**Kick-off: hydraulic demolition and sorting grapple**

Our attachment dealers sell to demolition contractors and hire fleets with 10 to 16 t excavators. They need a grapple that pulls structures down and then sorts the rubble. Hire fleets judge it by downtime: wearing edges must be changed in the yard with hand tools, and every joint greased once a shift.

**Targets**
- 300 a year; works cost below €12,000.
- Capacity 375 L, payload 600 kg.
- Closing force 36 kN at the cutting edges.
- At least 1,600 mm between the edges when open; from there to closed in 2.5 s or less.
- Shells no wider than 950 mm, to work inside tipper bodies.
- Soil and fines must fall out while sorting, through gaps no wider than 80 mm under the load.
- Endless rotation either way, at least 3.3 kN m and 20 rpm.
- Working mass up to 1,400 kg, with everything below the coupler.

**What it fits**
- An OQ65 automatic coupler, 440 mm wide, for pins 65 mm across and 530 mm apart. Its four oil couplings float, and slide on parallel to the plane of the pins.
- Two double-acting oil circuits: grip at 350 bar and 60 L/min, rotation at 140 bar and 40 L/min. There is no electrical line.
- Oil ports to ISO 9974, which the fleets stock.

**Conditions**
Dust, rain, falling concrete, and drivers who push sideways with one shell. The load must stay gripped if a hose bursts. A side blow must not break the rotation drive.

**Our means**
We have a general steel and machine shop with plate working, welding, machining and painting. Foundries, forges, gear cutters, heat treaters, moulders, platers and hydraulics dealers are all within reach.

The designer's answer:

**What the driver does to it**

Three load cases follow from the brief. The first is an even grip, 36 kN on each cutting edge. The second is one shell pushing against something fixed, so that it takes the whole closing effort. The third is a side blow that tries to turn the grapple against its drive. The second sizes most of the structure.

A payload of 600 kg in 375 L is rubble at 1.6 kg/L. With 790 mm between the side plates, 375 L needs a closed section of 0.475 m².

**One cylinder for two shells**

A cylinder for each shell, anchored in the frame, would work. It needs two barrels, rods and seal sets, and still something to keep the shells in step. The cost target decides for one cylinder, floating between levers on both shells. Alone it would move whichever shell is freer, so two diagonal links join a lug below the right pivot to the cylinder's pin on the left shell.

The levers are 134 mm long. Closed, the cylinder acts 114 mm from the pivot and the edges lie about 720 mm below it. 36 kN then needs 36 × 720 / 114 = 227 kN. A 95 mm bore would give 7,088 mm² × 35 MPa × 0.95 = 236 kN, or 37 kN at the edges, of which friction in the pins would leave only about 35 kN. The bore is therefore 100 mm: 7,854 mm² × 35 MPa × 0.95 = 261 kN, or 41 kN before that friction.

The larger bore loads every pin, link and ball 11% more. With its 10 mm wall the barrel is 120 mm across, as wide as the gap between the levers. Only its base reaches in between their ends, and a 12 mm bevel keeps it 3 mm clear of them; at its highest the barrel passes 4 mm below the swivel's plugs. The travel is 296 mm at 127 mm/s, so closing takes 2.3 s. The 60 mm rod buckles at about 1,550 kN over the full 922 mm between eyes.

**When one shell takes it all**

Near closing, the right shell's 29.8 kN m can pass to the left one through the links, which then act only 80 mm from the right pivot: 372 kN, or 186 kN each. Each link is 50 x 40 mm in the shank, so 93 MPa. Plates on both sides hold every link pin; none is overhung.

Each right pivot pin then carries about 310 kN. The left ones also carry the 90 kN at the pushing edge: (2 × 310 + 90) / 2 = 355 kN each. On a 60 mm pin with 47 mm of bearing length beside the grease groove that is about 126 MPa, against 54 MPa in an even grip. That calls for case-hardened 16MnCr5 bushes on induction-hardened 42CrMo4 pins. By estimate the pins bend at up to 380 MPa, about 60% of the yield point of 42CrMo4, quenched and tempered. The grease hole that crosses the pivot pins there isn't counted; their fatigue must be worked out. The frame's eyes see 355,000 / (100 × 40) = 89 MPa.

At mid-travel the pushing shell's two levers and two side plates, about 170 mm deep at the top of their curve, take some 66 kN m: 66,000,000 / (70 × 170² / 6) = 196 MPa, against more than 1,000 MPa at yield for 450 HB steel.

**Shells that hold rubble and drop soil**

Closed backs would carry the soil along. Each shell therefore has upright ribs with gaps of 66 to 68 mm, and 8 mm skin only in the middle and at the ends. Ribs, levers and side plates sit on a cross tube, 114.3 mm with a 25 mm wall, and on a lip behind the blade. The side plates are C-shaped: long beams can stick out at the ends, but small rubble can spill there.

Cast shells would need large patterns, and we would lose rolled wear plate. At 300 a year, cut and welded plate is cheaper to start and to change. Ribs, side plates and lip are 450 HB wear steel; tube, ears and skins are S355.

The blade is separate, 850 x 208 x 25 mm, with eight M20 plough bolts on its middle line, so it can be turned end for end before it is replaced.

**Turning without end**

A motor directly on the axis would need about 1,740 cm³ for 3.3 kN m at 140 bar, and would sit where the grip oil must pass. A 315 cm³ orbital motor beside the axis, with a 17-tooth pinion on a 96-tooth slewing ring, leaves the middle free. At 85% efficiency it gives 597 N m × 5.65 = 3.37 kN m at 22.5 rpm.

The motor stays on the upper head, so only the two grip lines cross the rotating joint. On the lower frame it would need two more passages in the swivel.

At module 6 the tooth force is 597 / 0.051 = 11.7 kN. With 50 mm of face and a form factor of 0.3 the tooth root sees about 130 MPa, modest for case-hardened steel. A ball bearing below the pinion keeps this force from hanging on the motor's shaft alone. Crossover valves let the motor slip at 170 bar, so a side blow moves oil instead of breaking teeth.

One shell pushing at mid-travel puts about 88 kN on its edge, 1.14 m below the balls: 100 kN m on the ring. The worst of its 18 outer screws takes 4 × 100 / (0.51 × 18) = 44 kN and the worst of the 12 inner ones 4 × 100 / (0.37 × 12) = 90 kN, against a proof load of 152 kN for M16 class 12.9. Preload, with its scatter, must be shown to exceed that 90 kN. The ring has 43 balls of 30 mm; its static safety is only about 1.35 by estimate.

**A frame round a moving cylinder**

The lower frame is a welded box of 15 and 20 mm S355 with windows in its sloping ends for the levers. Its pivot bosses pass through closed eyes in the face plates, doubled inside. They are bored in line after welding, and shims of 0 to 4 mm take up the width of the welded shells. The ring's seats on frame and head are also faced after welding, since welding would leave them warped.

**Meeting the coupler**

The adapter is a separate weldment on twelve M20 screws, so another coupler needs only another adapter. Its cheeks stand 442 mm apart for the 440 mm coupler. Four screws are flush under the coupler's hook. The pins' plane is raked 10.5 degrees and the oil couplings are tilted to match, so that the floating halves slide on straight.

**Oil and hoses**

When the shells open, 60 L/min into the rod side drives 60 × 7,854 / 5,027 = 94 L/min out of the other. The cylinder's ports are therefore 16 mm and the load-holding valve is rated at 120 L/min. It is bolted to the barrel, with no hose between it and the piston.

Four outer hoses run from the adapter to port blocks on the head, the thick ones in steel coils and the thin ones in wrap. Inside, two go to the motor and two to the swivel. Two more roll in loops beside the cylinder as it moves.

**Putting it together and keeping it running**

The cylinder and links are pinned between the shells, the frame is lowered over them, and the pivots are shimmed and pinned. The slewing ring is screwed to the frame, then the head to the ring through holes in its top plate. Pinion and cover enter from below through a gap in the deck's rim, so both can be changed with the head in place. Swivel, port blocks, adapter and hoses follow.

Each outer ring screw can be turned under one plugged hole and retightened. The inner ones are reached with the adapter off. A rear hatch, two side covers and a belly plate give access to the hoses and the cylinder.

**Check against the brief**

The model that follows still lacks two changes named below: to the rotation drive and the slewing ring. Both hold up its release, the ring because its failure drops the load, the drive because it misses its torque.

- Volume: met; no piece needs its own die or pattern.
- Cost: not costed. One cylinder, plate construction and a two-passage swivel serve it; it must be priced against €12,000 before release.
- Capacity and payload: the closed section comes to about 0.48 m² up to the belly plate, so 0.48 × 0.79 = 0.379 m³ before the levers inside it: too close to call, and the open sides can spill some. The volume must be taken from the model, fill and lift tested; a shortfall needs wider shells or smaller side openings.
- Closing force: not yet shown. A 95 mm bore would narrowly miss it at the closed end, with about 35 kN after pin friction; the 100 mm bore gives 35 × 1.11 = 39 kN there and up to 42 kN elsewhere. That is only 8% over the target on assumed friction, so it must be measured. The frame's plates and the welds of shells and frame must still be checked at the 11% more load that it brings.
- Opening: met, about 1,790 mm against 1,600. Closing time: met, 2.3 s against 2.5.
- Shell width: met, 850 mm against 950. Gaps: met, 68 mm at most against 80.
- Rotation: endless, met. The 22.5 rpm is before leakage in the motor and the 3.37 kN m before friction in teeth, ring and swivel, so both are to be tested. The torque will fall short, as 2% lost in the teeth alone leaves 3.30 kN m, before ring and swivel. More torque costs speed, and both targets at once take 3,300 N m × 2.09 rad/s = 6.9 kW of the 40 × 140 / 600 = 9.3 kW in the oil; with 85% in the motor and 98% in the teeth, leakage, ring and swivel may lose only 11% between them. Pinion and motor size must be worked out again from the motor maker's curves; if the losses are higher, a more efficient piston motor must replace the orbital one, with head and guard made to suit.
- Mass: open; the pieces as drawn add up to about 1,317 kg, and hoses, oil, weld metal and a larger ring add to that, so it must be added up again and weighed.
- Coupler pins, oil supply and ports: met, with 65 mm pins 530 mm apart, two oil circuits and ISO 9974 threads. The oil couplings are to be tried on a coupler.
- Burst hose: to be tested; the valve on the barrel is there to trap the oil.
- Side blows: the drive slips at 170 bar, with 315 × 170 / (20π × 0.85) = 1,003 N m on the motor's shaft and key; both must be worked out for that, then tested. There is no brake, so the grapple can creep round under a steady side load. How much is allowed must be asked of the dealers; a limit would need a slipping brake.
- Dust, rain and falling concrete: open. Pivots and cylinder eyes have dust seals, the links only grease, to be tested; the 6 mm motor guard must be worked out for a falling lump.
- Yard service: met; blades come off with hand tools and every joint has its own nipple. Wear life is to be tested.
- Weakest spot: the slewing ring. An excavator that pushes harder than the cylinder does can exceed its load case, and the 100 mm bore lowers its static safety from about 1.5 to 1.5 / 1.11 = 1.35. If it breaks, shells and load drop, so ring and screws must be sized, and pins, links and frame checked, for the hardest side push of a 16 t excavator; a larger ring costs money and some of the 83 kg left before hoses, oil and welds. It must be chosen before pinion and motor, since its teeth set their ratio.

design.py (build123d, millimetres) builds the pieces and their assembly, and ends with product, the parts list, where each made piece names the folder of its shop programs. Its other words: bodies: what moves as one, the first standing still; joins: how the copies of a body hold; joints: a tree, each at 0 in the pose drawn; stops: copies that meet at the end of a range; loops: pins that close a linkage; couples: gears, screws, belts and cables; cables: drawn only; order: each copy with the way it comes from, and how far; show: about six seconds of the product at work; stands: false if it is held, hung or bolted down; mounted: what a wall, door or bench holds; part_of: the larger machine; digs: goes into the ground; carries: the load of its use; yearly: how many are made in a year; spec: the ratings, loads, sizes and flows of such a product; drives: what moves each axis; tools: tool points with their payload. Part 1 of 4:

FILE: design.py
"""Hydraulic demolition and sorting grapple, 375 L, with an endless rotator and an OQ65 adapter."""

import math
from typing import NamedTuple

from build123d import *


def polar(r, angle, about=(0, 0)):
    return about[0] + r * math.cos(math.radians(angle)), about[1] + r * math.sin(math.radians(angle))


def pitch_circle(d, count, first=0):
    return [polar(d / 2, first + k * 360 / count) for k in range(count)]


def sin(angle):
    return math.sin(math.radians(angle))


def cos(angle):
    return math.cos(math.radians(angle))


def tan(angle):
    return math.tan(math.radians(angle))


SIDES = (1, -1)
UP, DOWN = (0, 0, 1), (0, 0, -1)
ON_FLOOR, BELOW = (Align.CENTER, Align.CENTER, Align.MIN), (Align.CENTER, Align.CENTER, Align.MAX)

# Axes
PIVOT_X, PIVOT_Z = 390, 680
SWING, CLOSING_STROKE = 62, 276.2  # of each shell and of the cylinder, until the cutting edges meet
BACK_SWING, OPENING_STROKE = 5.1, 20  # the other way, until the piston is home
HEAD_TURN = -4

# Shell: u outward and v upward from its pivot, w along the pivot
SHELL_W = 850
SIDE_W, SIDE_T = 395, 20
TUBE, TUBE_D, TUBE_WALL, VENT_D = (127, 57), 114.3, 25, 6
NOSE_R = 73
BACK, BACK_R = (205, -176), 305
THROAT, THROAT_R = (207, -200), 150
KNEE, KNEE_R = (418, -602), 25
LEAN = 5
TOE_S, HEEL_S = 28, 240
BLADE_H, BLADE_T, BLADE_BEVEL = 208, 25, 8
BLADE_BOLTS = [106 * (k - 3.5) for k in range(8)]
BLADE_SINK, BLADE_HOLE, BLADE_HOLE_R = 40, 22, 2
LIP_S, LIP_TOP, LIP_T = 50, 215, 20
NUT_SEAT_D, NUT_SEAT_H = 46, 6
RIB_T, RIB_R, RIB_IN_R = 15, 285, 228
RIB_W = (148, 231, 314)
RIB_ROOT = (117, 100)
CREST, CREST_R, CREST_ROOT = (127, 84), 48, (110, 30)
SKIN_T, FIT_GAP = 8, 0.5
TIE_W, TIE_T, TIE_R, TIE_ANGLE = 60, 15, 282, 49
STRIP_W, STRIP_T = 33, 10
LEVER_W = 60
LEVER_THROAT, LEVER_THROAT_R, LEVER_TOE_S = (165, -220), 160, 140
EYE, EYE_R = polar(134, 120), 62
LUG, LUG_R = polar(136, -95), 58
EAR_T, EAR_R, EAR_ROOT_R = 25, 72, 52
HEEL, HEEL_R = (160, -14), 20
RELIEF_R = 45  # way in for the pivot pin's washer
CRANK_BLEND, CRANK_BLEND_R = (179, -138), 80
CRANK_TAIL, CRANK_TAIL_R, CRANK_ROOT = (239, -64), 12, (176, 30)
CRANK_W, INNER_EAR_W, OUTER_EAR_W = LEVER_W + RIB_T, 150, 268

# Pin joints, all of one size
PIN_D, PIN_PLAY, PIN_FLOAT = 60, 0.2, 1  # a keeper is screwed to its pin's end, clear of the ear
PIN_HEAD_D, PIN_HEAD_H, PIN_FLAT = 80, 18, 34
RECESS_D, RECESS_H = 24, 12
COLLAR_D, COLLAR_T, COLLAR_PLAY = 104, 12, 0.4
BUSH_D, BUSH_PRESS = 75, 0.1  # pressing closes the bore by 0.07
BUSH_L, PIVOT_BUSH_L = 48, 55
GREASE_GROOVE_D, GREASE_GROOVE_W, GREASE_D = 63, 6, 5
LIP_SEAL_T = 5
THRUST_D, THRUST_T, THRUST_PLAY, EAR_RING_T = 100, 4, 0.25, 15
SHIM_T = 2  # picked from 0 to 4 on fitting, to suit the welded forks
KEEPER_D, KEEPER_T = 80, 8
LEAD_IN, CLEAR_M12 = 1, 13.5
DOWEL_PRESS = 0.03  # in the piece that keeps the dowel
BOSS_D, BOSS_L = 136, PIVOT_BUSH_L + 2 * LIP_SEAL_T
BOSS_W = (INNER_EAR_W + EAR_T + EAR_RING_T + OUTER_EAR_W - BOSS_L) / 2
BOSS_SEAT_D, BOSS_PLAY, BOSS_BEVEL = 100, 0.2, 6  # it passes through a closed eye of the frame
LINK_T, LINK_R, LINK_H, LINK_BLEND = 40, 56, 50, 80
LINK_W = (CRANK_W + EAR_T + INNER_EAR_W) / 2
EYE_X, EYE_Z = PIVOT_X + EYE[0], PIVOT_Z + EYE[1]
LUG_X, LUG_Z = PIVOT_X + LUG[0], PIVOT_Z + LUG[1]
LINK_L = math.hypot(LUG_X + EYE_X, EYE_Z - LUG_Z)
PIVOT_PIN_L = OUTER_EAR_W + EAR_T - INNER_EAR_W + PIN_FLOAT
ROD_PIN_L = 2 * (CRANK_W + EAR_T) + PIN_FLOAT
LINK_PIN_L = INNER_EAR_W + EAR_T - CRANK_W + PIN_FLOAT
LONG_PIN_L = 2 * (INNER_EAR_W + EAR_T) + PIN_FLOAT
PIVOT_GREASE_AT, LINK_GREASE_AT = OUTER_EAR_W + EAR_T - BOSS_W - BOSS_L / 2, LINK_PIN_L / 2

# Frame
DECK_Z, DECK_T, DECK_X, DECK_R = 950, 15, 324, 315
DECK_HOLE, DECK_HOLE_D = (291, -160), 25
DECK_GAP_X, DECK_GAP_R = 110, 280  # the pinion and its cover come out downward here
FRAME_Y, SLOPE = 255, 65
BEVEL = 60  # edges of deck and end plates, where their weld lies
END_T, END_L = 15, 207
WINDOW_Y, WINDOW_TOP, WINDOW_R = 198, 42, 45
FACE_Y, FACE_T = 245, 20
EYE_PLATE_R, EYE_PLATE_TAIL = 64, (-130, 15, 40)  # doubles each eye on the inside
FLANGE_Z, FLANGE_T, FLANGE_X, FLANGE_RISE, FLANGE_R, FLANGE_WING = 577, 15, 207, 13, 45, 140
FLANGE_Y, LEDGE_X, LEDGE_Y = 200, 150, 160
BELLY_Y, BELLY_T = 204, 10
BELLY_SCREWS = [(x, s * 182) for x in (-115, 0, 115) for s in SIDES]
COVER_Z, COVER_L, COVER_H, COVER_T, COVER_LAP = 771, 414, 258, 6, 29
COVER_SCREWS = [(s * 80, t * 114) for s in SIDES for t in SIDES] + [(s * 193, 0) for s in SIDES]
DECK_RIB_X, DECK_RIB_T, DECK_RIB_H, DECK_RIB_END_H, DECK_RIB_R = 250, 20, 48, 130, 70
SEAT_D, SEAT_BORE, SEAT_T = 550, 430, 23
SEAT_RIM_D, SEAT_RIM_H = 445.5, 2

# Slewing ring, pinion and motor
RING_Z = DECK_Z + SEAT_T
RACE_H, RACE_STEP, RACE_BORE, BALL_PATH = 60, 9, 330, 440
RACE_TOP = RING_Z + RACE_H + RACE_STEP
RACE_SEAT_D, RACE_SEAT_BORE, RACE_SEAT_H = 440, 324, 2  # faced into the base plate after welding
OUTER_PCD, INNER_PCD = 510, 370
OUTER_SCREWS, INNER_SCREWS = pitch_circle(OUTER_PCD, 18, 10), pitch_circle(INNER_PCD, 12, 15)
OUTER_DOWELS, INNER_DOWELS = pitch_circle(OUTER_PCD, 2), pitch_circle(INNER_PCD, 2, 30)
RING_SINK, GEAR_RISE, RACE_GAP, RACE_WASHER_T = 17, 10, 6, 3
SCREW_PORT = (0, OUTER_PCD / 2)  # plugged; each outer screw can be turned under it and tightened
BALL_Z, BALL_D, BALLS, BALL_PLAY, CAGE_T = (RACE_H + RACE_STEP) / 2, 30, 43, 0.03, 2
MODULE, RING_TEETH, PINION_TEETH, HOB_TIP_R = 6, 96, 17, 1.2
BACKLASH = 0.25  # on each wheel
MOTOR_Y = -MODULE * (RING_TEETH + PINION_TEETH) / 2
PINION_H, PINION_HUB_D, PINION_SHOULDER_D, PINION_SHOULDER_H, PINION_NECK_H = 52, 50, 58, 3, 18
BEARING_D, BEARING_H, BEARING_PATH = 90, 20, 70  # ball bearing 6210
SHAFT_D, KEY_W, KEY_H, KEY_L, KEYWAY_TO, KEY_PRESS = 32, 10, 8, 45, 19.3, 0.03  # DIN 6885 key
MOTOR_PILOT_D, MOTOR_SCREWS = 82.5, pitch_circle(106.4, 4, 45)  # SAE A four-bolt flange
MOTOR_W, MOTOR_H, MOTOR_FLANGE_T, MOTOR_SHAFT_L = 104, 185, 18, 68
MOTOR_PORT_X, MOTOR_PORT_Y, MOTOR_PORT_Z = 22, 85, 150

# Head
BASE_Z, BASE_T, BASE_R = RACE_TOP - RACE_SEAT_H, 25, 335
FLOOR_Z = BASE_Z + BASE_T
NOSE_X, NOSE_Y, NOSE_CORNER, NOSE_BLEND = 107, -420, 32, 25
SKIRT_R, SKIRT_T, SKIRT_H = 325, 8, 82
POCKET_X, POCKET_Y, POCKET_CORNER, POCKET_H, POCKET_BORE_R = 79, -415, 25, 64, 61
POCKET_Z = BASE_Z - POCKET_H
POCKET_COVER_T, POCKET_COVER_R = 21, 286
POCKET_SCREWS = [(s * x, y) for s in SIDES for x, y in ((58, -395), (69, -322))]
POCKET_SPIGOT_D, POCKET_SPIGOT_H, POCKET_SPIGOT_PLAY = 126, 4, 0.04  # centres the cover on the motor's axis
POCKET_NIPPLE_Y, POCKET_NIPPLE_Z = -345, 30
WALL_H = 210
FRONT_X, FRONT_Y, FRONT_T, FRONT_R = 225, -240, 10, 25
PORTHOLE_W, PORTHOLE_H, PORTHOLE_R = 92, 70, 15
SIDE_WALL_X, SIDE_WALL_T, SIDE_WALL_FRONT, SIDE_WALL_REAR = 237, 20, -25, 225
REAR_WALL_T, REAR_WALL_Y = 12, 200
HATCH_L, HATCH_H, HATCH_T, HATCH_OPENING = 380, 170, 4, (280, 130, 30)  # way to the inner hoses and the motor guard's bolts
HATCH_SCREWS = [(s * 168, t * 55) for s in SIDES for t in SIDES]
TOP_Z, TOP_T = FLOOR_Z + WALL_H, 30
TOP_X, TOP_FRONT, TOP_REAR, TOP_CORNER = 270, -245, 295, 42
TOP_BORE, ACCESS_D = 290, 32
HOOD_X, HOOD_Y, HOOD_BACK, HOOD_T, HOOD_R, HOOD_H = 98, -408, -246, 6, 20, 197
LID_LEVEL, LID_RISE, LID_INSET, LID_R = 45, 14, 2, 15
GUARD_LUG_W, GUARD_LUG_H, GUARD_LUG_T, GUARD_LUG_PITCH = 38, 90, 20, 44
HOOD_LUG_X, HOOD_LUG_Z = HOOD_X - HOOD_T - GUARD_LUG_W / 2, WALL_H / 2
HOLDER_W, HOLDER_H, HOLDER_T, HOLDER_X, HOLDER_Z = 80, 172, 6, -153, 100
PLATE_RIM, PLATE_T = 6, 1
NIPPLE_X, NIPPLE_Z = 138, 103
CUP_D, CUP_BORE, CUP_H = 40, 24, 16
GREASE_PORT, FITTING_L, FITTING_STUD = polar(INNER_PCD / 2, 60), 22, 4
BLOCK_Y, BLOCK_Z, BLOCK_L, BLOCK_H, BLOCK_T = 60, 80, 100, 110, 60
BLOCK_SCREWS, BLOCK_SINK_D, BLOCK_SINK = [(-8, 42), (-8, -42), (-38, 4), (38, 4)], 17.5, 11
GRIP_PORT_Z, TURN_PORT_Z, CROSS_PORT_Y = -20, 25, 18

# Swivel
SPINDLE_Z, SPINDLE_D, SPINDLE_FOOT_D, SPINDLE_FLAT, SPINDLE_FLAT_H, SPINDLE_PLAY = 882, 80, 110, 50, 78, 0.06
SPINDLE_PORT_Z, GALLERY_Y = 27, 15
SWIVEL_D, SWIVEL_H, SWIVEL_FLAT, SWIVEL_PILOT_D, SWIVEL_PILOT_H = 140, 114, 66, 120, 10
SWIVEL_FLANGE_D, SWIVEL_FLANGE_T, SWIVEL_SCREWS = 184, 13, pitch_circle(162, 4, 45)
OIL_GROOVES, OIL_GROOVE_D, OIL_GROOVE_W = (36, 72), 94, 16
SWIVEL_SEALS, SWIVEL_SEAL_D, SWIVEL_SEAL_W = (18, 54, 90), 91, 5
SWIVEL_BORE, SWIVEL_BANDS = 80.15, (2, 103)
CAP_D, CAP_T, CAP_SCREWS, CAP_WASHER_T, END_FLOAT = 104, 10, pitch_circle(52, 2), 3, 0.5
SPINDLE_SHOULDER = FLOOR_Z - SWIVEL_PILOT_H - END_FLOAT - SPINDLE_Z
SPINDLE_L = FLOOR_Z + SWIVEL_H + CAP_WASHER_T + END_FLOAT / 2 - SPINDLE_Z

# Cylinder, measured from the centre of its base eye
BORE, BARREL_D, ROD_D, ROD_PLAY, STROKE = 100, 120, 60, 0.08, 300
CYLINDER_L = 2 * EYE_X
CYL_EYE_L, CYL_EYE_FLAT, EYE_SPIGOT_D, EYE_SPIGOT_L, SPIGOT_PLAY = 2 * LEVER_W - 2, 53, 20, 5, 0.2
BARREL_FROM, BARREL_TO, GLAND_THREAD, GLAND_THREAD_L, GLAND_LOCK_AT = 75, 538, 105, 30, 503
CAP_SPIGOT_L, STOP_D = 5, 64
SEAM_ROOT_D, SEAM_W = 102, 6
ROD_POINT_D, ROD_POINT_L = 24, 15  # the rod is welded to its eye from this root outward, over its whole section
PISTON_HOME, PISTON_L, PISTON_D, PISTON_THREAD, PISTON_THREAD_L, PISTON_SEAT_D = 104, 58, 99.7, 36, 40, 40
PISTON_FROM = PISTON_HOME + OPENING_STROKE
PISTON_BANDS, BAND_W, BAND_T = (12, 46), 10, 1.5
PISTON_SEAL_D, PISTON_SEAL_W = 86, 8
BACK_UP_T = 1.5  # the piston's O-ring has a back-up ring on each side, the gland's one on its outer side
ROD_RING_AT, ROD_RING_GROOVE_D, ROD_RING_W = 51, 35.4, 7
GLAND_FROM, GLAND_NOSE_L, GLAND_NOSE_D, GLAND_FLANGE_T, GLAND_BORE = PISTON_HOME + PISTON_L + STROKE, 18, 76, 12, 60.2
GLAND_L = BARREL_TO + GLAND_FLANGE_T - GLAND_FROM
GLAND_RING_AT, GLAND_RING_GROOVE_D, GLAND_RING_W = 28, 93.6, 6.5
GLAND_BAND_AT, ROD_SEAL_AT, ROD_SEAL_D, ROD_SEAL_W, WIPER_AT, WIPER_D, WIPER_W = 34, 62, 72, 10, 81, 68, 5
SPANNER_HOLES = pitch_circle(95, 4, 45)
PISTON_LOCK, GLAND_LOCK = (8, 20), (6, 10)  # set screws
BASE_PORT, ROD_PORT, FEED_PORT, PORT_D = 100, 472, 440, 16  # for the 94 L/min that leave the base's side on opening
PORT_BOSS_L, PORT_BOSS_W, PORT_BOSS_TOP = 30, 44, 92
PAD_AT, PAD_L, PAD_W, PAD_TOP = (ROD_PORT + FEED_PORT) / 2, 70, 70, 96
PIPE_X, PIPE_D, PIPE_WALL, PIPE_SOCKET = 75, 22, 3, 6
PIPE_FROM, PIPE_TO = BASE_PORT + PORT_BOSS_L / 2 - PIPE_SOCKET, PAD_AT - PAD_L / 2 + PIPE_SOCKET
VALVE_H, VALVE_W, VALVE_L, VALVE_SCREWS = 70, 92, 110, [(s * 27, t * 25) for s in SIDES for t in SIDES]
VALVE_PORT_X, VALVE_PORT_Z = 50, 52
LOOP_Y, LOOP_R, LOOP_STEP, LOOP_TILT = 78, 135, 50, 10  # the two hoses roll in a loop beside the barrel

# Adapter; OilQuick OQ65: pins 65 across and 530 apart, for a coupler 440 wide
ADAPTER_Z, ADAPTER_T, ADAPTER_X, ADAPTER_FRONT, ADAPTER_REAR = TOP_Z + TOP_T, 30, 270, -325, 375
ADAPTER_TOP = ADAPTER_Z + ADAPTER_T
ADAPTER_SCREWS = [(s * 190, y) for s in SIDES for y in (-195, -100, 0, 100)]
SUNK_SCREWS, SUNK_HEAD_D = [(s * x, y) for s in SIDES for x, y in ((190, 200), (65, 208))], 40  # flush, under the coupler's hook
ADAPTER_DOWELS = [(s * 110, 200 * s) for s in SIDES]
COUPLER_PIN_D, COUPLER_PITCH, COUPLER_RAKE, COUPLER_END_D = 65, 530, 10.5, 60
CHEEK_X, CHEEK_T, CHEEK_R = 221, 25, 62
FRONT_PIN = (-258, 173)
REAR_PIN = polar(COUPLER_PITCH, -COUPLER_RAKE, FRONT_PIN)
CHEEK_DIP, CHEEK_HOOK, CHEEK_SADDLE, CHEEK_HEEL = (-68, 166, -26), (-8, 204, 16), (190, 395, -255), (352, 60)
LIFT_HOLE, LIFT_HOLE_D = (14, 152), 36
PIN_RING_D, PIN_RING_T, PIN_RING_CHAMFER = 92, 10, 6
END_PLATE_Y, END_PLATE_H, END_PLATE_T = 325, 60, 15
GUARD_Y, GUARD_T, GUARD_X, GUARD_H, GUARD_GAP = -320, 4, CHEEK_X - 3, 95, 2
GUARD_CORNER, GUARD_CHAMFER, TAB_ROOT_R = 5, 6, 10
TAB_X, TAB_H, TAB_L, TAB_BEND, TAB_R, TAB_CORNER = 112, 128, 42, 25, 10, 8
GUARD_SCREW_X = CHEEK_X - GUARD_LUG_W / 2
ARCH_X, ARCH_H, ARCH_R, ARCH_CORNER = 134, 75, 600, 36
TRIM_OUT, TRIM_IN, TRIM_T = 8, 4, 10
MANIFOLD_Y, MANIFOLD_L, MANIFOLD_STEP_H, MANIFOLD_PORT_Z = -190, 250, 50, 27
MANIFOLD_W, MANIFOLD_H, MANIFOLD_STEP_W, RISER_Y = 80, 100, 22, 40
COUPLING_Z = 66  # the couplings lie parallel to the plane of the pins, along which the coupler's floating halves slide on
GRIP_X, TURN_X = 58, 105
MANIFOLD_SCREWS = [(s * x, RISER_Y) for s in SIDES for x in (27, 83)]

# Oil ports to ISO 9974 and their hose ends: thread, pitch, thread length, hexagon, bore, hose
GRIP, INNER, TURN = (27, 2, 16, 36, 16, 30), (27, 2, 16, 36, 16, 28), (18, 1.5, 12, 24, 10, 18)
GALLERY = (22, 1.5, 14)
HOSE_END_L, FERRULE_TAIL = 3, 22
BANJOS = {INNER: (40, 80, 32), TURN: (28, 55, 24)}  # eye, reach of the ferrule, hexagon of the hollow screw
EXTENSION_L = 36  # brings a port through the head's wall, so that a socket fits on its banjo
SQUEEZE = 0.16  # of a seal's depth
COIL_WIRE, COIL_PITCH, WRAP_T, WRAP_W, WRAP_PITCH, GUARD_PLAY = 4, 7, 1.5, 16, 18, 0.5  # the wire has four flats


# ---------------------------------------------------------------- sketch and feature helpers


def tangent(a, b):
    """Where a taut line leaves circle a and meets circle b; a negative radius is a hollow."""
    (x0, y0, r0), (x1, y1, r1) = a, b
    way = math.degrees(math.atan2(y1 - y0, x1 - x0) - math.asin((r1 - r0) / math.hypot(x1 - x0, y1 - y0)))
    return polar(r0, way - 90, (x0, y0)), polar(r1, way - 90, (x1, y1)), way


def belt(*stations):
    """The face inside a taut line round corners (x, y) and circles (x, y, r), taken anticlockwise."""
    circles = [(*s, 0)[:3] for s in stations]
    runs = [tangent(a, b) for a, b in zip(circles, circles[1:] + circles[:1])]
    edges = []
    for (x, y, r), before, after in zip(circles, runs[-1:] + runs[:-1], runs):
        if r:
            wrap = (after[2] - before[2]) % 360 if r > 0 else -((before[2] - after[2]) % 360)
            edges.append(Edge.make_three_point_arc(before[1], polar(r, before[2] + wrap / 2 - 90, (x, y)), after[0]))
        edges.append(Edge.make_line(after[0], after[1]))
    return Face(Wire(edges))


def folded(t, r, flat, *legs, both=False):
    """Section of a sheet on the XZ plane: flat along x, then legs (angle, length), bent upward with inner radius r."""
    out, inside, way, at = [], [], 0, (flat, 0)
    for angle, length in legs:
        centre = polar(r + t, way + 90, at)
        for edges, radius in ((out, r + t), (inside, r)):
            arc = [polar(radius, way - 90 + angle * k / 2, centre) for k in range(3)]
            edges.append(Edge.make_three_point_arc(*arc))
            if length:
                edges.append(Edge.make_line(arc[2], polar(length, way + angle, arc[2])))
        way += angle
        at = polar(length, way, polar(r + t, way - 90, centre))
    edges = out + inside + [Edge.make_line(at, polar(t, way + 90, at))]
    edges += [e.mirror(Plane.YZ) for e in edges] if both else [Edge.make_line((0, 0), (0, t))]
    edges += [Edge.make_line((-flat * both, z), (flat, z)) for z in (0, t)]
    return Plane.XZ * Face(Wire.combine(edges)[0])


def section(outside, inside=None):
    """Half section of a turned piece from (diameter, z) lists, both rising."""
    inside = inside or [(0, outside[0][1]), (0, outside[-1][1])]
    return Face(Wire.make_polygon([(d / 2, 0, z) for d, z in outside + inside[::-1]]))


def chamfered(d, z0, z1, c0=LEAD_IN, c1=LEAD_IN):
    """A diameter from z0 to z1 with its chamfers; negative ones widen a bore."""
    return [(d - 2 * c0, z0), (d, z0 + abs(c0))][not c0:] + [(d, z1 - abs(c1)), (d - 2 * c1, z1)][: 1 + bool(c1)]


def bored(d, z0, z1):
    return chamfered(d, z0, z1, -LEAD_IN, -LEAD_IN)


def groove(d0, d1, at, width):
    return section([(d1, at - width / 2), (d1, at + width / 2)], [(d0, at - width / 2), (d0, at + width / 2)])


class Drilling(NamedTuple):
    at: tuple
    along: tuple
    d: float
    depth: float
    tap: float = 0
    tap_depth: float = 0
    pitch: float = 0
    sink: float = 0
    ream: bool = False


COARSE = {6: 1, 8: 1.25, 10: 1.5, 12: 1.75, 16: 2, 20: 2.5}
POINT = tan(31) / 2


def tapped(at, along, size, length, pitch=0):
    pitch = pitch or COARSE[size]
    return Drilling(at, along, {8: 6.8, 12: 10.2}.get(size, size - pitch), length + 3 * pitch, size, length, pitch)


def through(spots, t, size, tap=False, ream=False):
    """Holes from the top of a plate t thick."""
    if tap:
        return [tapped((*p, t), DOWN, size, t + 2 * COARSE[size]) for p in spots]
    return [Drilling((*p, t), DOWN, size, t + 1, ream=ream) for p in spots]


def port(at, along, size):
    return tapped(at, along, size[0], size[2] + 3, size[1])


def drill(holes):
    for h in holes:
        shape = [(0, h.depth + h.d * POINT), (h.d, h.depth)]
        if h.tap:
            shape += [(h.d, h.tap_depth), (h.tap, h.tap_depth), (h.tap, 0)]
        else:
            shape += [(h.d, (h.sink - h.d) / 2), (h.sink, 0)] if h.sink else [(h.d, 0)]
        cut = Face(Wire.make_polygon([(d / 2, 0, z) for d, z in shape + [(0, 0)]]))
        revolve(Plane(h.at, z_dir=h.along) * cut, Axis(h.at, h.along), mode=Mode.SUBTRACT)


def seats(spots, d, t):
    """Bored holes with a lead-in at both ends."""
    for p in spots:
        revolve(Pos(*p) * section(bored(d, 0, t)), Axis((*p, 0), UP), mode=Mode.SUBTRACT)


def gear_outline(teeth):
    """Hobbed involute teeth of 20 degrees, the first on the x axis."""
    pitch, step = MODULE * teeth / 2, 360 / teeth
    base, tip, depth = pitch * cos(20), pitch + MODULE, 1.25 * MODULE - HOB_TIP_R
    land = math.pi * MODULE / 4 + BACKLASH / 2 - depth * tan(20) - HOB_TIP_R / cos(20)
    involute = lambda r: math.degrees(math.sqrt((r / base) ** 2 - 1) - math.acos(base / r))
    half = lambda r: step / 4 - math.degrees(BACKLASH / 2 / pitch) + involute(pitch) - involute(r)
    root = []
    for lean in (0, 20, 40, 55, 64, 70):
        x, y = pitch - depth - HOB_TIP_R * cos(lean), depth * tan(lean) + HOB_TIP_R * sin(lean)
        root.append((math.hypot(x, y), step / 2 - math.degrees(math.atan2(y, x) - (depth * tan(lean) - land) / pitch)))
    flank = [(r, half(r)) for r in (root[-1][0] + (tip - root[-1][0]) * (k / 6) ** 1.5 for k in range(7))]
    (floor, foot), edges = root[0], []
    for a in (k * step for k in range(teeth)):
        edges += [Edge.make_spline([Vector(polar(r, a + s * angle)) for r, angle in curve]) for s in SIDES for curve in (root[:-1] + flank[:1], flank)]
        edges.append(Edge.make_three_point_arc(*[polar(tip, a + s * half(tip)) for s in (-1, 0, 1)]))
        edges.append(Edge.make_three_point_arc(polar(floor, a + foot), polar(floor, a + step / 2), polar(floor, a + step - foot)))
    return Face(Wire.combine(edges, tol=1e-4)[0])


# ---------------------------------------------------------------- shells

BLADE_RUN = (PIVOT_Z + BACK[1] - (BACK_R - BLADE_BEVEL) * sin(LEAN)) / cos(LEAN)


def on_blade(s, depth):
    """The point s above the cutting edge and so deep under the blade's outer face."""
    return polar(s - BLADE_RUN, 90 - LEAN, polar(BACK_R - depth, -LEAN, BACK))


LIP_OUTER, LIP_INNER = on_blade(LIP_TOP, BLADE_T), on_blade(LIP_TOP, BLADE_T + LIP_T)
SKIN_RISE = tangent((*LIP_INNER, 0), (*BACK, RIB_IN_R))
SKIN_END = tangent((*BACK, RIB_IN_R), (*TUBE, 0))
SKIN_FOOT = polar(SKIN_T, SKIN_RISE[2] - 90, LIP_INNER)
SKIN_FLAT = math.dist(*SKIN_RISE[:2])
SKIN_LEG = (SKIN_END[2] - SKIN_RISE[2]) % 360, math.dist(*SKIN_END[:2]) - TUBE_D / 2 - FIT_GAP
SIDE_SKIN_W, MID_SKIN_W = SIDE_W - RIB_W[-1] - RIB_T / 2, 2 * LEVER_W
STRIP_L = SIDE_W - SIDE_SKIN_W - CRANK_W


def shell_plate_outline(*stations, tie=False):
    """A plate that sits on the cross tube, notched for the tie bar if it passes under it."""
    with BuildSketch() as outline:
        add(belt(*stations))
        with Locations(TUBE):
            Circle(TUBE_D / 2, mode=Mode.SUBTRACT)
        if tie:
            with Locations(polar(TIE_R + TIE_T / 2, TIE_ANGLE, BACK)):
                Rectangle(TIE_T, TIE_W + FIT_GAP, rotation=TIE_ANGLE, mode=Mode.SUBTRACT)
    return outline.faces().sort_by(SortBy.AREA)[-1]


def make_side_plate():
    with BuildPart() as plate:
        outline = belt((*TUBE, NOSE_R), (*THROAT, -THROAT_R), (*KNEE, KNEE_R), on_blade(TOE_S, BLADE_T), LIP_OUTER, on_blade(HEEL_S, 0), (*BACK, BACK_R))
        extrude(outline, SIDE_T, UP)
        extrude(belt(on_blade(LIP_S, BLADE_T + LIP_T), on_blade(LIP_S, BLADE_T), LIP_OUTER, LIP_INNER), SIDE_T, UP, mode=Mode.SUBTRACT)
    return plate.part


TUBE_VENT = [Drilling((0, -TUBE_D / 2, SIDE_W / 2), (0, 1, 0), VENT_D, TUBE_WALL + 2)]


def make_cross_tube():
    with BuildPart() as tube:
        with BuildSketch():
            Circle(TUBE_D / 2)
            Circle(TUBE_D / 2 - TUBE_WALL, mode=Mode.SUBTRACT)
        extrude(amount=SIDE_W, both=True)
        drill(TUBE_VENT)
    return tube.part


def make_rib():
    with BuildPart() as rib:
        extrude(shell_plate_outline(LIP_INNER, LIP_OUTER, (*BACK, RIB_R), RIB_ROOT, TUBE, (*BACK, -RIB_IN_R), tie=True), RIB_T, UP)
    return rib.part


def make_middle_rib():
    with BuildPart() as rib:
        skin_top = polar(SKIN_T, SKIN_END[2] - 90, TUBE)
        extrude(shell_plate_outline(SKIN_FOOT, LIP_OUTER, (*BACK, RIB_R), (*CREST, CREST_R), CREST_ROOT, skin_top, (*BACK, -RIB_IN_R - SKIN_T), tie=True), RIB_T, UP)
    return rib.part


def make_lever():
    with BuildPart() as lever:
        toe = on_blade(LEVER_TOE_S, BLADE_T + LIP_T)
        outline = shell_plate_outline((*EYE, EYE_R), (0, 0, -RELIEF_R), (*TUBE, NOSE_R), (*LEVER_THROAT, -LEVER_THROAT_R), toe, LIP_INNER, LIP_OUTER, (*BACK, RIB_R), tie=True)
        extrude(outline, RIB_T, UP)
        seats([EYE], PIN_D, RIB_T)
    return lever.part


def make_ear():
    with BuildPart() as ear:
        extrude(shell_plate_outline((0, 0, EAR_R), (*HEEL, HEEL_R), (*TUBE, EAR_ROOT_R)), EAR_T, UP)
        seats([(0, 0)], PIN_D, EAR_T)
    return ear.part


def make_link_ear():
    with BuildPart() as ear:
        extrude(shell_plate_outline((0, 0, EAR_R), (*LUG, LUG_R), (*HEEL, HEEL_R), (*TUBE, EAR_ROOT_R)), EAR_T, UP)
        seats([(0, 0), LUG], PIN_D, EAR_T)
    return ear.part


def make_crank():
    """Closed round the pivot, so that its back ties the cylinder's eye to the link's lug."""
    with BuildPart() as crank:
        outline = shell_plate_outline((*EYE, EYE_R), (*LUG, LUG_R), (*CRANK_BLEND, -CRANK_BLEND_R), (*CRANK_TAIL, CRANK_TAIL_R), CRANK_ROOT, (*TUBE, EAR_ROOT_R))
        extrude(outline, EAR_T, UP)
        Hole(RELIEF_R)
        seats([EYE, LUG], PIN_D, EAR_T)
    return crank.part


def make_lever_ear():
    """The left shell's inner ear; it also carries the long pin outside the link."""
    with BuildPart() as ear:
        extrude(shell_plate_outline((*EYE, EYE_R), (0, 0, EAR_R), (*HEEL, HEEL_R), (*TUBE, EAR_ROOT_R)), EAR_T, UP)
        seats([(0, 0), EYE], PIN_D, EAR_T)
    return ear.part


def make_ear_ring():
    """Thrust face on an inner ear; it leaves room for the frame's boss to pass the long pin's head."""
    with BuildPart() as part:
        Cylinder(THRUST_D / 2, EAR_RING_T, align=ON_FLOOR)
        seats([(0, 0)], PIN_D, EAR_RING_T)
    return part.part


def make_doubler():
    with BuildPart() as doubler:
        extrude(shell_plate_outline((*EYE, EYE_R), (0, 0, -RELIEF_R), (*TUBE, EAR_ROOT_R)), EAR_T, UP)
        seats([EYE], PIN_D, EAR_T)
    return doubler.part


def skin_strip(width):
    with BuildPart() as strip:
        extrude(folded(SKIN_T, RIB_IN_R, SKIN_FLAT, SKIN_LEG), width / 2, both=True)
    return strip.part


def make_side_skin():
    return skin_strip(SIDE_SKIN_W)


def make_middle_skin():
    return skin_strip(MID_SKIN_W)


def make_tie_bar():
    with BuildPart() as bar:
        Box(2 * SIDE_W, TIE_W, TIE_T, align=ON_FLOOR)
    return bar.part


def make_tube_strip():
    with BuildPart() as strip:
        Box(STRIP_L, STRIP_W, STRIP_T, align=(Align.CENTER, Align.MIN, Align.MIN))
    return strip.part


BLADE_SPOTS = [(w, BLADE_H / 2) for w in BLADE_BOLTS]
LIP_HOLES = through(BLADE_SPOTS, LIP_T, BLADE_HOLE)
BLADE_HOLES = [Drilling((*p, 0), UP, BLADE_HOLE - FIT_GAP, BLADE_T + 1, sink=BLADE_SINK) for p in BLADE_SPOTS]


def make_lip():
    with BuildPart() as lip:
        with BuildSketch():
            with Locations((0, (LIP_S + LIP_TOP) / 2)):
                Rectangle(SHELL_W, LIP_TOP - LIP_S)
        extrude(amount=LIP_T)
        with Locations(*[(*p, LIP_T) for p in BLADE_SPOTS]):
            Hole(NUT_SEAT_D / 2, NUT_SEAT_H)
        drill(LIP_HOLES)
    return lip.part


def blade_outline():
    with BuildSketch() as outline:
        Rectangle(SHELL_W, BLADE_H, align=(Align.CENTER, Align.MIN))
        with Locations(*BLADE_SPOTS):
            RectangleRounded(BLADE_HOLE, BLADE_HOLE, BLADE_HOLE_R, mode=Mode.SUBTRACT)
    return outline.face()


def make_blade():
    """Reversible: both long edges are bevelled, and the bolts lie on its middle."""
    with BuildPart() as blade:
        extrude(blade_outline(), BLADE_T, UP)
        chamfer(blade.edges().filter_by(Axis.X).group_by(SortBy.LENGTH)[-1], BLADE_BEVEL)
        drill(BLADE_HOLES)
    return blade.part


# ---------------------------------------------------------------- pin joints and links


def make_collar():
    """Welded round a pin's head; its flat keeps the pin from turning."""
    with BuildPart() as collar:
        Cylinder(COLLAR_D / 2, COLLAR_T, align=ON_FLOOR)
        with BuildSketch():
            Circle(PIN_HEAD_D / 2 + COLLAR_PLAY)
            split(bisect_by=Plane.YZ.offset(PIN_FLAT + COLLAR_PLAY), keep=Keep.BOTTOM)
        extrude(amount=COLLAR_T, mode=Mode.SUBTRACT)
    return collar.part


def pin_outside(length):
    return chamfered(PIN_D - PIN_PLAY, -length, 0, 2 * LEAD_IN, 0) + chamfered(PIN_HEAD_D, 0, PIN_HEAD_H, 0, 2 * LEAD_IN)


def pin_holes(length, grease_at=0):
    holes = [tapped((0, 0, -length), UP, 16, 28)]
    if grease_at:
        floor = PIN_HEAD_H - RECESS_H
        holes += [Drilling((0, 0, floor), DOWN, 9, floor + grease_at + 4, 10, 10, 1), Drilling((PIN_D / 2, 0, -grease_at), (-1, 0, 0), GREASE_D, PIN_D / 2)]
    return holes


def pin(length, grease_at=0):
    with BuildPart() as part:
        revolve(section(pin_outside(length)), Axis.Z)
        with Locations((0, 0, PIN_HEAD_H)):
            Hole(RECESS_D / 2, RECESS_H)
        split(bisect_by=Plane.YZ.offset(PIN_FLAT), keep=Keep.BOTTOM)
        drill(pin_holes(length, grease_at))
    return part.part


def make_pivot_pin():
    return pin(PIVOT_PIN_L, PIVOT_GREASE_AT)


def make_rod_pin():
    return pin(ROD_PIN_L)


def make_link_pin():
    return pin(LINK_PIN_L, LINK_GREASE_AT)


def make_long_pin():
    return pin(LONG_PIN_L)


def bush_profile(length):
    return chamfered(BUSH_D + BUSH_PRESS, -length / 2, length / 2), bored(PIN_D, -length / 2, length / 2)


BUSH_HOLES = [Drilling((BUSH_D / 2 + BUSH_PRESS, 0, 0), (-1, 0, 0), GREASE_D, (BUSH_D - PIN_D) / 2)]


def bush(length, holes):
    with BuildPart() as part:
        revolve(section(*bush_profile(length)), Axis.Z)
        revolve(groove(PIN_D - 1, GREASE_GROOVE_D, 0, GREASE_GROOVE_W), Axis.Z, mode=Mode.SUBTRACT)
        drill(holes)
    return part.part


def make_bush():
    return bush(BUSH_L, BUSH_HOLES)


def make_pivot_bush():
    return bush(PIVOT_BUSH_L, [])


def ring(bore, d, t):
    with BuildPart() as part:
        with BuildSketch():
            Circle(d / 2)
            Circle(bore / 2, mode=Mode.SUBTRACT)
        extrude(amount=t)
    return part.part


def make_thrust_washer():
    return ring(PIN_D + 0.5, THRUST_D, THRUST_T)


KEEPER_HOLES = through([(0, 0)], KEEPER_T, 17.5)


def make_keeper():
    with BuildPart() as keeper:
        Cylinder(KEEPER_D / 2, KEEPER_T, align=ON_FLOOR)
        drill(KEEPER_HOLES)
    return keeper.part


def nipple_hole(at, along, depth):
    return Drilling(at, along, 9, depth, 10, min(10, depth - 3), 1)


LINK_EYES = [(s * LINK_L / 2, 0) for s in SIDES]
LINK_HOLES = [nipple_hole((-LINK_L / 2 - LINK_R, 0, LINK_T / 2), (1, 0, 0), LINK_R - BUSH_D / 2 + 2)]  # the lower eye is greased through its pin


def make_link():
    with BuildPart() as link:
        with BuildSketch() as outline:
            Rectangle(LINK_L, LINK_H)
            with Locations(*LINK_EYES):
                Circle(LINK_R)
            fillet([v for v in outline.vertices() if abs(abs(v.Y) - LINK_H / 2) < 0.01], LINK_BLEND)
        extrude(amount=LINK_T)
        seats(LINK_EYES, BUSH_D, LINK_T)
        drill(LINK_HOLES)
    return link.part


# ---------------------------------------------------------------- frame

DECK_UNDER = DECK_Z - DECK_T
DECK_EDGE = DECK_X + DECK_T / tan(SLOPE)
END_INNER = DECK_EDGE - END_T / sin(SLOPE)
FLANGE_FLAT = FLANGE_X - FLANGE_R * tan(FLANGE_RISE / 2)
DRIVE_PLAY = 1


def make_deck():
    with BuildPart() as deck:
        with BuildSketch(Plane.XZ):
            Trapezoid(2 * DECK_EDGE, DECK_T, BEVEL, align=(Align.CENTER, Align.MIN))
        extrude(amount=FRAME_Y, both=True)
        Cylinder(DECK_R, DECK_T, align=ON_FLOOR)
        with BuildSketch():
            Rectangle(2 * DECK_GAP_X, DECK_R + DECK_T, align=(Align.CENTER, Align.MAX))
            Circle(DECK_GAP_R, mode=Mode.SUBTRACT)
            with Locations(DECK_HOLE):
                Circle(DECK_HOLE_D / 2)
        extrude(amount=DECK_T, mode=Mode.SUBTRACT)
        with BuildSketch():  # drives the swivel's spindle by its flats
            Circle(SPINDLE_FOOT_D / 2 + DRIVE_PLAY)
            Rectangle(2 * SPINDLE_FOOT_D, 2 * (SPINDLE_FLAT + DRIVE_PLAY), mode=Mode.INTERSECT)
        extrude(amount=DECK_T, mode=Mode.SUBTRACT)
    return deck.part


def make_deck_rib():
    """Carries the slewing ring's load across to the face plates; the cylinder passes under its arch."""
    half = FACE_Y - FACE_T
    with BuildPart() as rib:
        with BuildSketch():
            Rectangle(2 * half, DECK_RIB_END_H, align=(Align.CENTER, Align.MAX))
            with Locations((0, -DECK_RIB_H)):
                RectangleRounded(2 * WINDOW_Y, 2 * DECK_RIB_END_H, DECK_RIB_R, align=(Align.CENTER, Align.MAX), mode=Mode.SUBTRACT)
        extrude(amount=DECK_RIB_T)
    return rib.part


def make_end_plate():
    with BuildPart() as plate:
        with BuildSketch(Plane.YZ):
            Polygon((-END_L, 0), (0, 0), (-END_T / tan(BEVEL), END_T), (-END_L, END_T), align=None)
        extrude(amount=FRAME_Y, both=True)
        with BuildSketch():
            with Locations((0, -WINDOW_TOP - END_L)):
                RectangleRounded(2 * WINDOW_Y, 2 * END_L, WINDOW_R)
        extrude(amount=END_T, mode=Mode.SUBTRACT)
    return plate.part


FACE_HOLES = through(COVER_SCREWS, FACE_T, 12, tap=True)


def make_face_plate():
    """Drawn about the middle of its access opening."""
    bend = (FLANGE_FLAT, FLANGE_Z + FLANGE_T + FLANGE_R - COVER_Z)
    foot = polar(FLANGE_WING + 30, FLANGE_RISE, polar(FLANGE_R, FLANGE_RISE - 90, bend))
    shoulder = (END_INNER, DECK_UNDER - COVER_Z)
    right = [(*bend, FLANGE_R), foot, polar(END_L + 25, -SLOPE, shoulder), shoulder]
    with BuildPart() as face:
        with BuildSketch():
            add(belt(*right, *[(-p[0], *p[1:]) for p in right[::-1]]))
            with Locations(*[(s * PIVOT_X, PIVOT_Z - COVER_Z) for s in SIDES]):
                Circle(BOSS_D / 2)
                Circle(BOSS_SEAT_D / 2, mode=Mode.SUBTRACT)
            SlotOverall(COVER_L - 2 * COVER_LAP, COVER_H - 2 * COVER_LAP, mode=Mode.SUBTRACT)
        extrude(amount=FACE_T)
        drill(FACE_HOLES)
    return face.part


def make_eye_plate():
    with BuildPart() as plate:
        with BuildSketch():
            add(belt((0, 0, EYE_PLATE_R), EYE_PLATE_TAIL))
            Circle(BOSS_SEAT_D / 2, mode=Mode.SUBTRACT)
        extrude(amount=FACE_T)
    return plate.part


def make_cover():
    with BuildPart() as cover:
        with BuildSketch():
            SlotOverall(COVER_L, COVER_H)
            with Locations(*COVER_SCREWS):
                Circle(CLEAR_M12 / 2, mode=Mode.SUBTRACT)
        extrude(amount=COVER_T)
    return cover.part


FLANGE_HOLES = through([p for p in BELLY_SCREWS if p[1] > 0], FLANGE_T, 12, tap=True)


def make_flange():
    with BuildPart() as flange:
        extrude(Pos(0, FLANGE_Y) * folded(FLANGE_T, FLANGE_R, FLANGE_FLAT, (FLANGE_RISE, FLANGE_WING), both=True), FRAME_Y - FLANGE_Y, (0, 1, 0))
        with Locations((0, LEDGE_Y)):
            Box(2 * LEDGE_X, FLANGE_Y - LEDGE_Y, FLANGE_T, align=(Align.CENTER, Align.MIN, Align.MIN))
        drill(FLANGE_HOLES)
    return flange.part


def make_belly_plate():
    with BuildPart() as plate:
        with BuildSketch():
            RectangleRounded(2 * LEDGE_X, 2 * BELLY_Y, 20)
            with Locations(*BELLY_SCREWS):
                Circle(CLEAR_M12 / 2, mode=Mode.SUBTRACT)
        extrude(amount=BELLY_T)
    return plate.part


BOSS_SHOULDER = FACE_Y - BOSS_W
BOSS_PROFILE = chamfered(BOSS_SEAT_D - BOSS_PLAY, 0, BOSS_SHOULDER, LEAD_IN, 0) + chamfered(BOSS_D, BOSS_SHOULDER, BOSS_L, BOSS_BEVEL, 2), bored(BUSH_D, 0, BOSS_L)


def make_pivot_boss():
    with BuildPart() as boss:
        revolve(section(*BOSS_PROFILE), Axis.Z)
    return boss.part


SEAT_HOLES = through(OUTER_SCREWS, SEAT_T, 16, tap=True) + through(OUTER_DOWELS, SEAT_T, 12 - DOWEL_PRESS, ream=True)


def make_ring_seat():
    with BuildPart() as seat:
        add(ring(SEAT_BORE, SEAT_D, SEAT_T))
        add(ring(SEAT_BORE, SEAT_RIM_D, SEAT_T + SEAT_RIM_H))
        drill(SEAT_HOLES)
    return seat.part


# ---------------------------------------------------------------- head

MOTOR_SPOTS = [(x, MOTOR_Y + y) for x, y in MOTOR_SCREWS]
BASE_HOLES = (through(INNER_SCREWS, BASE_T, 17.5) + through(INNER_DOWELS, BASE_T, 12 - DOWEL_PRESS, ream=True) + through([GREASE_PORT], BASE_T, 22)
              + through(MOTOR_SPOTS, BASE_T, 12, tap=True) + through(SWIVEL_SCREWS, BASE_T, 10, tap=True) + [tapped((*SCREW_PORT, BASE_T), DOWN, GRIP[0], BASE_T + 2 * GRIP[1], GRIP[1])])


def make_base_plate():
    with BuildPart() as plate:
        with BuildSketch() as outline:
            Circle(BASE_R)
            RectangleRounded(2 * NOSE_X, -NOSE_Y, NOSE_CORNER, align=(Align.CENTER, Align.MAX))
            fillet([v for v in outline.vertices() if v.Y < 0 and abs(math.hypot(v.X, v.Y) - BASE_R) < 0.01], NOSE_BLEND)
        extrude(amount=BASE_T)
        revolve(groove(RACE_SEAT_BORE, RACE_SEAT_D, RACE_SEAT_H / 2, RACE_SEAT_H), Axis.Z, mode=Mode.SUBTRACT)
        seats([(0, 0)], SWIVEL_PILOT_D, BASE_T)
        seats([(0, MOTOR_Y)], MOTOR_PILOT_D, BASE_T)
        drill(BASE_HOLES)
    return plate.part


SKIRT_GAP = math.degrees(math.asin(POCKET_X / (SKIRT_R - SKIRT_T)))


def make_skirt():
    """Drawn from one of its ends, which lies on the y axis."""
    with BuildPart() as skirt:
        with BuildSketch(Plane.YZ):
            Rectangle(SKIRT_H, SKIRT_T, align=Align.MIN)
        revolve(axis=Axis((0, 0, SKIRT_R), (0, -1, 0)), revolution_arc=360 - 2 * SKIRT_GAP)
    return skirt.part


def pocket_outline(inner_r):
    with BuildSketch() as outline:
        RectangleRounded(2 * POCKET_X, -POCKET_Y, POCKET_CORNER, align=(Align.CENTER, Align.MAX))
        Circle(inner_r, mode=Mode.SUBTRACT)
    return outline.face()


POCKET_HOLES = [tapped((*p, 0), UP, 8, 18) for p in POCKET_SCREWS] + [nipple_hole((POCKET_X, POCKET_NIPPLE_Y, POCKET_NIPPLE_Z), (-1, 0, 0), POCKET_X - POCKET_BORE_R + 2)]
POCKET_SEAT_H = POCKET_SPIGOT_H + 1


def pocket_blank():
    with BuildSketch() as outline:
        add(pocket_outline(MODULE * (RING_TEETH / 2 + 2)))
        with Locations((0, MOTOR_Y)):
            Circle(POCKET_BORE_R, mode=Mode.SUBTRACT)
    return outline.face()


def make_pinion_pocket():
    with BuildPart() as pocket:
        extrude(pocket_blank(), POCKET_H, UP)
        revolve(Pos(0, MOTOR_Y) * section(chamfered(POCKET_SPIGOT_D, 0, POCKET_SEAT_H, -LEAD_IN, 0)), Axis((0, MOTOR_Y, 0), UP), mode=Mode.SUBTRACT)
        drill(POCKET_HOLES)
    return pocket.part


BEARING_SEAT_D, BEARING_RELIEF_D, BEARING_RELIEF_H = BEARING_D + 0.03, 80, 1  # the standing ring slides in
POCKET_COVER_H = POCKET_COVER_T + POCKET_SPIGOT_H
POCKET_COVER_HOLES = [Drilling((*p, 0), UP, 9, POCKET_COVER_T + 1, sink=18) for p in POCKET_SCREWS]


def make_pocket_cover():
    with BuildPart() as cover:
        extrude(pocket_outline(POCKET_COVER_R), POCKET_COVER_T, UP)
        with BuildSketch(Plane.XY.offset(POCKET_COVER_T)):
            with Locations((0, MOTOR_Y)):
                Circle((POCKET_SPIGOT_D - POCKET_SPIGOT_PLAY) / 2)
            Circle(POCKET_COVER_R, mode=Mode.SUBTRACT)
        extrude(amount=POCKET_SPIGOT_H)
        seat = [(BEARING_RELIEF_D, -BEARING_H - BEARING_RELIEF_H), (BEARING_RELIEF_D, -BEARING_H)] + chamfered(BEARING_SEAT_D, -BEARING_H, 0, 0, -LEAD_IN)
        revolve(Pos(0, MOTOR_Y, POCKET_COVER_H) * section(seat), Axis((0, MOTOR_Y, 0), UP), mode=Mode.SUBTRACT)
        drill(POCKET_COVER_HOLES)
    return cover.part


FRONT_FLAT, FRONT_LEG = FRONT_X - FRONT_R - FRONT_T, SIDE_WALL_FRONT - FRONT_Y - FRONT_R - FRONT_T
FRONT_HOLES = (through([(s * HOOD_LUG_X, HOOD_LUG_Z + t * GUARD_LUG_PITCH / 2) for s in SIDES for t in SIDES], FRONT_T, CLEAR_M12)
               + [Drilling((-NIPPLE_X, NIPPLE_Z, 0), UP, 9, FRONT_T + 4, 10, FRONT_T + 2, 1)])


def make_front_wall():
    with BuildPart() as wall:
        extrude(folded(FRONT_T, FRONT_R, FRONT_FLAT, (90, FRONT_LEG), both=True), WALL_H, (0, 1, 0))
        with BuildSketch():
            with Locations((0, MOTOR_PORT_Z)):
                RectangleRounded(PORTHOLE_W, PORTHOLE_H, PORTHOLE_R)
        extrude(amount=FRONT_T, mode=Mode.SUBTRACT)
        drill(FRONT_HOLES)
    return wall.part


SIDE_WALL_HOLES = through([(BLOCK_Y + y, BLOCK_Z + z) for y, z in BLOCK_SCREWS], SIDE_WALL_T, 10, tap=True)

SIDE_WALL_HOLES += [Drilling((BLOCK_Y + CROSS_PORT_Y, BLOCK_Z + z, SIDE_WALL_T), DOWN, size[3] + 8, SIDE_WALL_T + 1) for z, size in ((GRIP_PORT_Z, INNER), (TURN_PORT_Z, TURN))]


def make_side_wall():
    with BuildPart() as wall:
        with BuildSketch():
            with Locations((SIDE_WALL_FRONT, 0)):
                Rectangle(SIDE_WALL_REAR - SIDE_WALL_FRONT, WALL_H, align=Align.MIN)
        extrude(amount=SIDE_WALL_T)
        drill(SIDE_WALL_HOLES)
    return wall.part


def slab(length, height, t, corner=0):
    with BuildPart() as part:
        with BuildSketch():
            RectangleRounded(length, height, corner) if corner else Rectangle(length, height)
        extrude(amount=t)
    return part.part


REAR_WALL_HOLES = through(HATCH_SCREWS, REAR_WALL_T, 12, tap=True)


def make_rear_wall():
    with BuildPart() as wall:
        with BuildSketch():
            Rectangle(2 * (SIDE_WALL_X - SIDE_WALL_T), WALL_H)
            RectangleRounded(*HATCH_OPENING, mode=Mode.SUBTRACT)
        extrude(amount=REAR_WALL_T)
        drill(REAR_WALL_HOLES)
    return wall.part


def make_hatch():
    with BuildPart() as hatch:
        with BuildSketch():
            RectangleRounded(HATCH_L, HATCH_H, 20)
            with Locations(*HATCH_SCREWS):
                Circle(CLEAR_M12 / 2, mode=Mode.SUBTRACT)
        extrude(amount=HATCH_T)
    return hatch.part


TOP_HOLES = (through(ADAPTER_SCREWS + SUNK_SCREWS, TOP_T, 20, tap=True) + through(ADAPTER_DOWELS, TOP_T, 16 - DOWEL_PRESS, ream=True)
             + through(INNER_SCREWS, TOP_T, ACCESS_D))  # the ring's screws and their key go in here


def make_top_plate():
    with BuildPart() as plate:
        with BuildSketch() as outline:
            with Locations((0, TOP_FRONT)):
                Rectangle(2 * TOP_X, TOP_REAR - TOP_FRONT, align=(Align.CENTER, Align.MIN))
            chamfer(outline.vertices(), TOP_CORNER)
            Circle(TOP_BORE / 2, mode=Mode.SUBTRACT)
        extrude(amount=TOP_T)
        drill(TOP_HOLES)
    return plate.part


HOOD_FLAT, HOOD_DEPTH = HOOD_X - HOOD_R - HOOD_T, HOOD_BACK - HOOD_Y
LID_BEND = LID_LEVEL + LID_INSET + (LID_R + HOOD_T) * tan(LID_RISE / 2)
HOOD_REAR_H = HOOD_H + (HOOD_DEPTH - LID_BEND) * tan(LID_RISE)
LID_LEG = (HOOD_DEPTH - LID_BEND) / cos(LID_RISE) - (LID_R + HOOD_T) * tan(LID_RISE / 2)


def make_motor_guard():
    with BuildPart() as guard:
        extrude(folded(HOOD_T, HOOD_R, HOOD_FLAT, (90, HOOD_DEPTH - HOOD_R - HOOD_T), both=True), HOOD_REAR_H, (0, 1, 0))
        with BuildSketch(Plane.YZ):
            Polygon((HOOD_H, 0), (HOOD_REAR_H, 0), (HOOD_REAR_H, HOOD_DEPTH), (HOOD_H, LID_BEND), align=None)
        extrude(amount=HOOD_X, both=True, mode=Mode.SUBTRACT)
    return guard.part


def make_guard_lid():
    with BuildPart() as lid:
        extrude(folded(HOOD_T, LID_R, LID_LEVEL, (LID_RISE, LID_LEG)), HOOD_X - LID_INSET, both=True)
        fillet(lid.edges().filter_by(Axis.Z).group_by(Axis.X)[0], HOOD_R + HOOD_T - LID_INSET)
    return lid.part


GUARD_LUG_HOLES = through([(0, s * GUARD_LUG_PITCH / 2) for s in SIDES], GUARD_LUG_T, 12, tap=True)


def make_guard_lug():
    with BuildPart() as lug:
        Box(GUARD_LUG_W, GUARD_LUG_H, GUARD_LUG_T, align=ON_FLOOR)
        drill(GUARD_LUG_HOLES)
    return lug.part


def make_plate_holder():
    return slab(HOLDER_W, HOLDER_H, HOLDER_T, 6)


def make_data_plate():
    return slab(HOLDER_W - 2 * PLATE_RIM, HOLDER_H - 2 * PLATE_RIM, PLATE_T, 3)


CUP_PROFILE = chamfered(CUP_D, 0, CUP_H, 0, 2), chamfered(CUP_BORE, 0, CUP_H, 0, -LEAD_IN)


def make_nipple_cup():
    with BuildPart() as cup:
        revolve(section(*CUP_PROFILE), Axis.Z)
    return cup.part


def port_block_holes(hand):
    """The hoses come in at the edge; their oil leaves by the back, and the front has a plugged test port for each."""
    holes = []
    for y, outer, inner in ((GRIP_PORT_Z, GRIP, INNER), (TURN_PORT_Z, TURN, TURN)):
        mouth, inward, cross = (-hand * BLOCK_L / 2, y, BLOCK_T / 2), (hand, 0, 0), (hand * CROSS_PORT_Y, y)
        holes += [port(mouth, inward, outer), Drilling(mouth, inward, inner[4], BLOCK_L / 2 + CROSS_PORT_Y)]
        holes += [port((*cross, 0), UP, inner), port((*cross, BLOCK_T), DOWN, TURN), Drilling((*cross, BLOCK_T), DOWN, TURN[4], BLOCK_T - inner[2])]
    return holes + through([(hand * x, y) for x, y in BLOCK_SCREWS], BLOCK_T, 11)


def make_right_port_block():
    with BuildPart() as block:
        Box(BLOCK_L, BLOCK_H, BLOCK_T, align=ON_FLOOR)
        with Locations(*[(*p, BLOCK_T) for p in BLOCK_SCREWS]):
            Hole(BLOCK_SINK_D / 2, BLOCK_SINK)
        drill(port_block_holes(1))
    return block.part


def make_left_port_block():
    with BuildPart() as block:
        mirror(make_right_port_block(), about=Plane.YZ)
    return block.part


PINION_D, PINION_FROM = MODULE * (PINION_TEETH + 2), BEARING_H + PINION_SHOULDER_H
PINION_TO = PINION_FROM + PINION_H
PINION_L, HUB_PRESS = PINION_TO + PINION_NECK_H, 0.015  # m5
PINION_PROFILE = (chamfered(PINION_HUB_D + HUB_PRESS, 0, BEARING_H, LEAD_IN, 0) + [(PINION_SHOULDER_D, BEARING_H), (PINION_SHOULDER_D, PINION_FROM), (PINION_D, PINION_FROM), (PINION_D, PINION_TO)]
                  + chamfered(PINION_SHOULDER_D, PINION_TO, PINION_L, 0), bored(SHAFT_D, 0, PINION_L))


def make_pinion():
    with BuildPart() as pinion:
        revolve(section([p for p in PINION_PROFILE[0] if p[0] < PINION_D]), Axis.Z)
        extrude(Pos(0, 0, PINION_FROM) * gear_outline(PINION_TEETH), PINION_H, UP)
        seats([(0, 0)], SHAFT_D, PINION_L)
        Box(KEYWAY_TO, KEY_W, PINION_L, align=(Align.MIN, Align.CENTER, Align.MIN), mode=Mode.SUBTRACT)
    return pinion.part


SWIVEL_PROFILE = (chamfered(SWIVEL_PILOT_D - 0.1, -SWIVEL_PILOT_H, 0, LEAD_IN, 0) + chamfered(SWIVEL_FLANGE_D, 0, SWIVEL_FLANGE_T) + chamfered(SWIVEL_D, SWIVEL_FLANGE_T, SWIVEL_H, 0),
                  chamfered(SWIVEL_BORE, -SWIVEL_PILOT_H, SWIVEL_H, -2, -2))
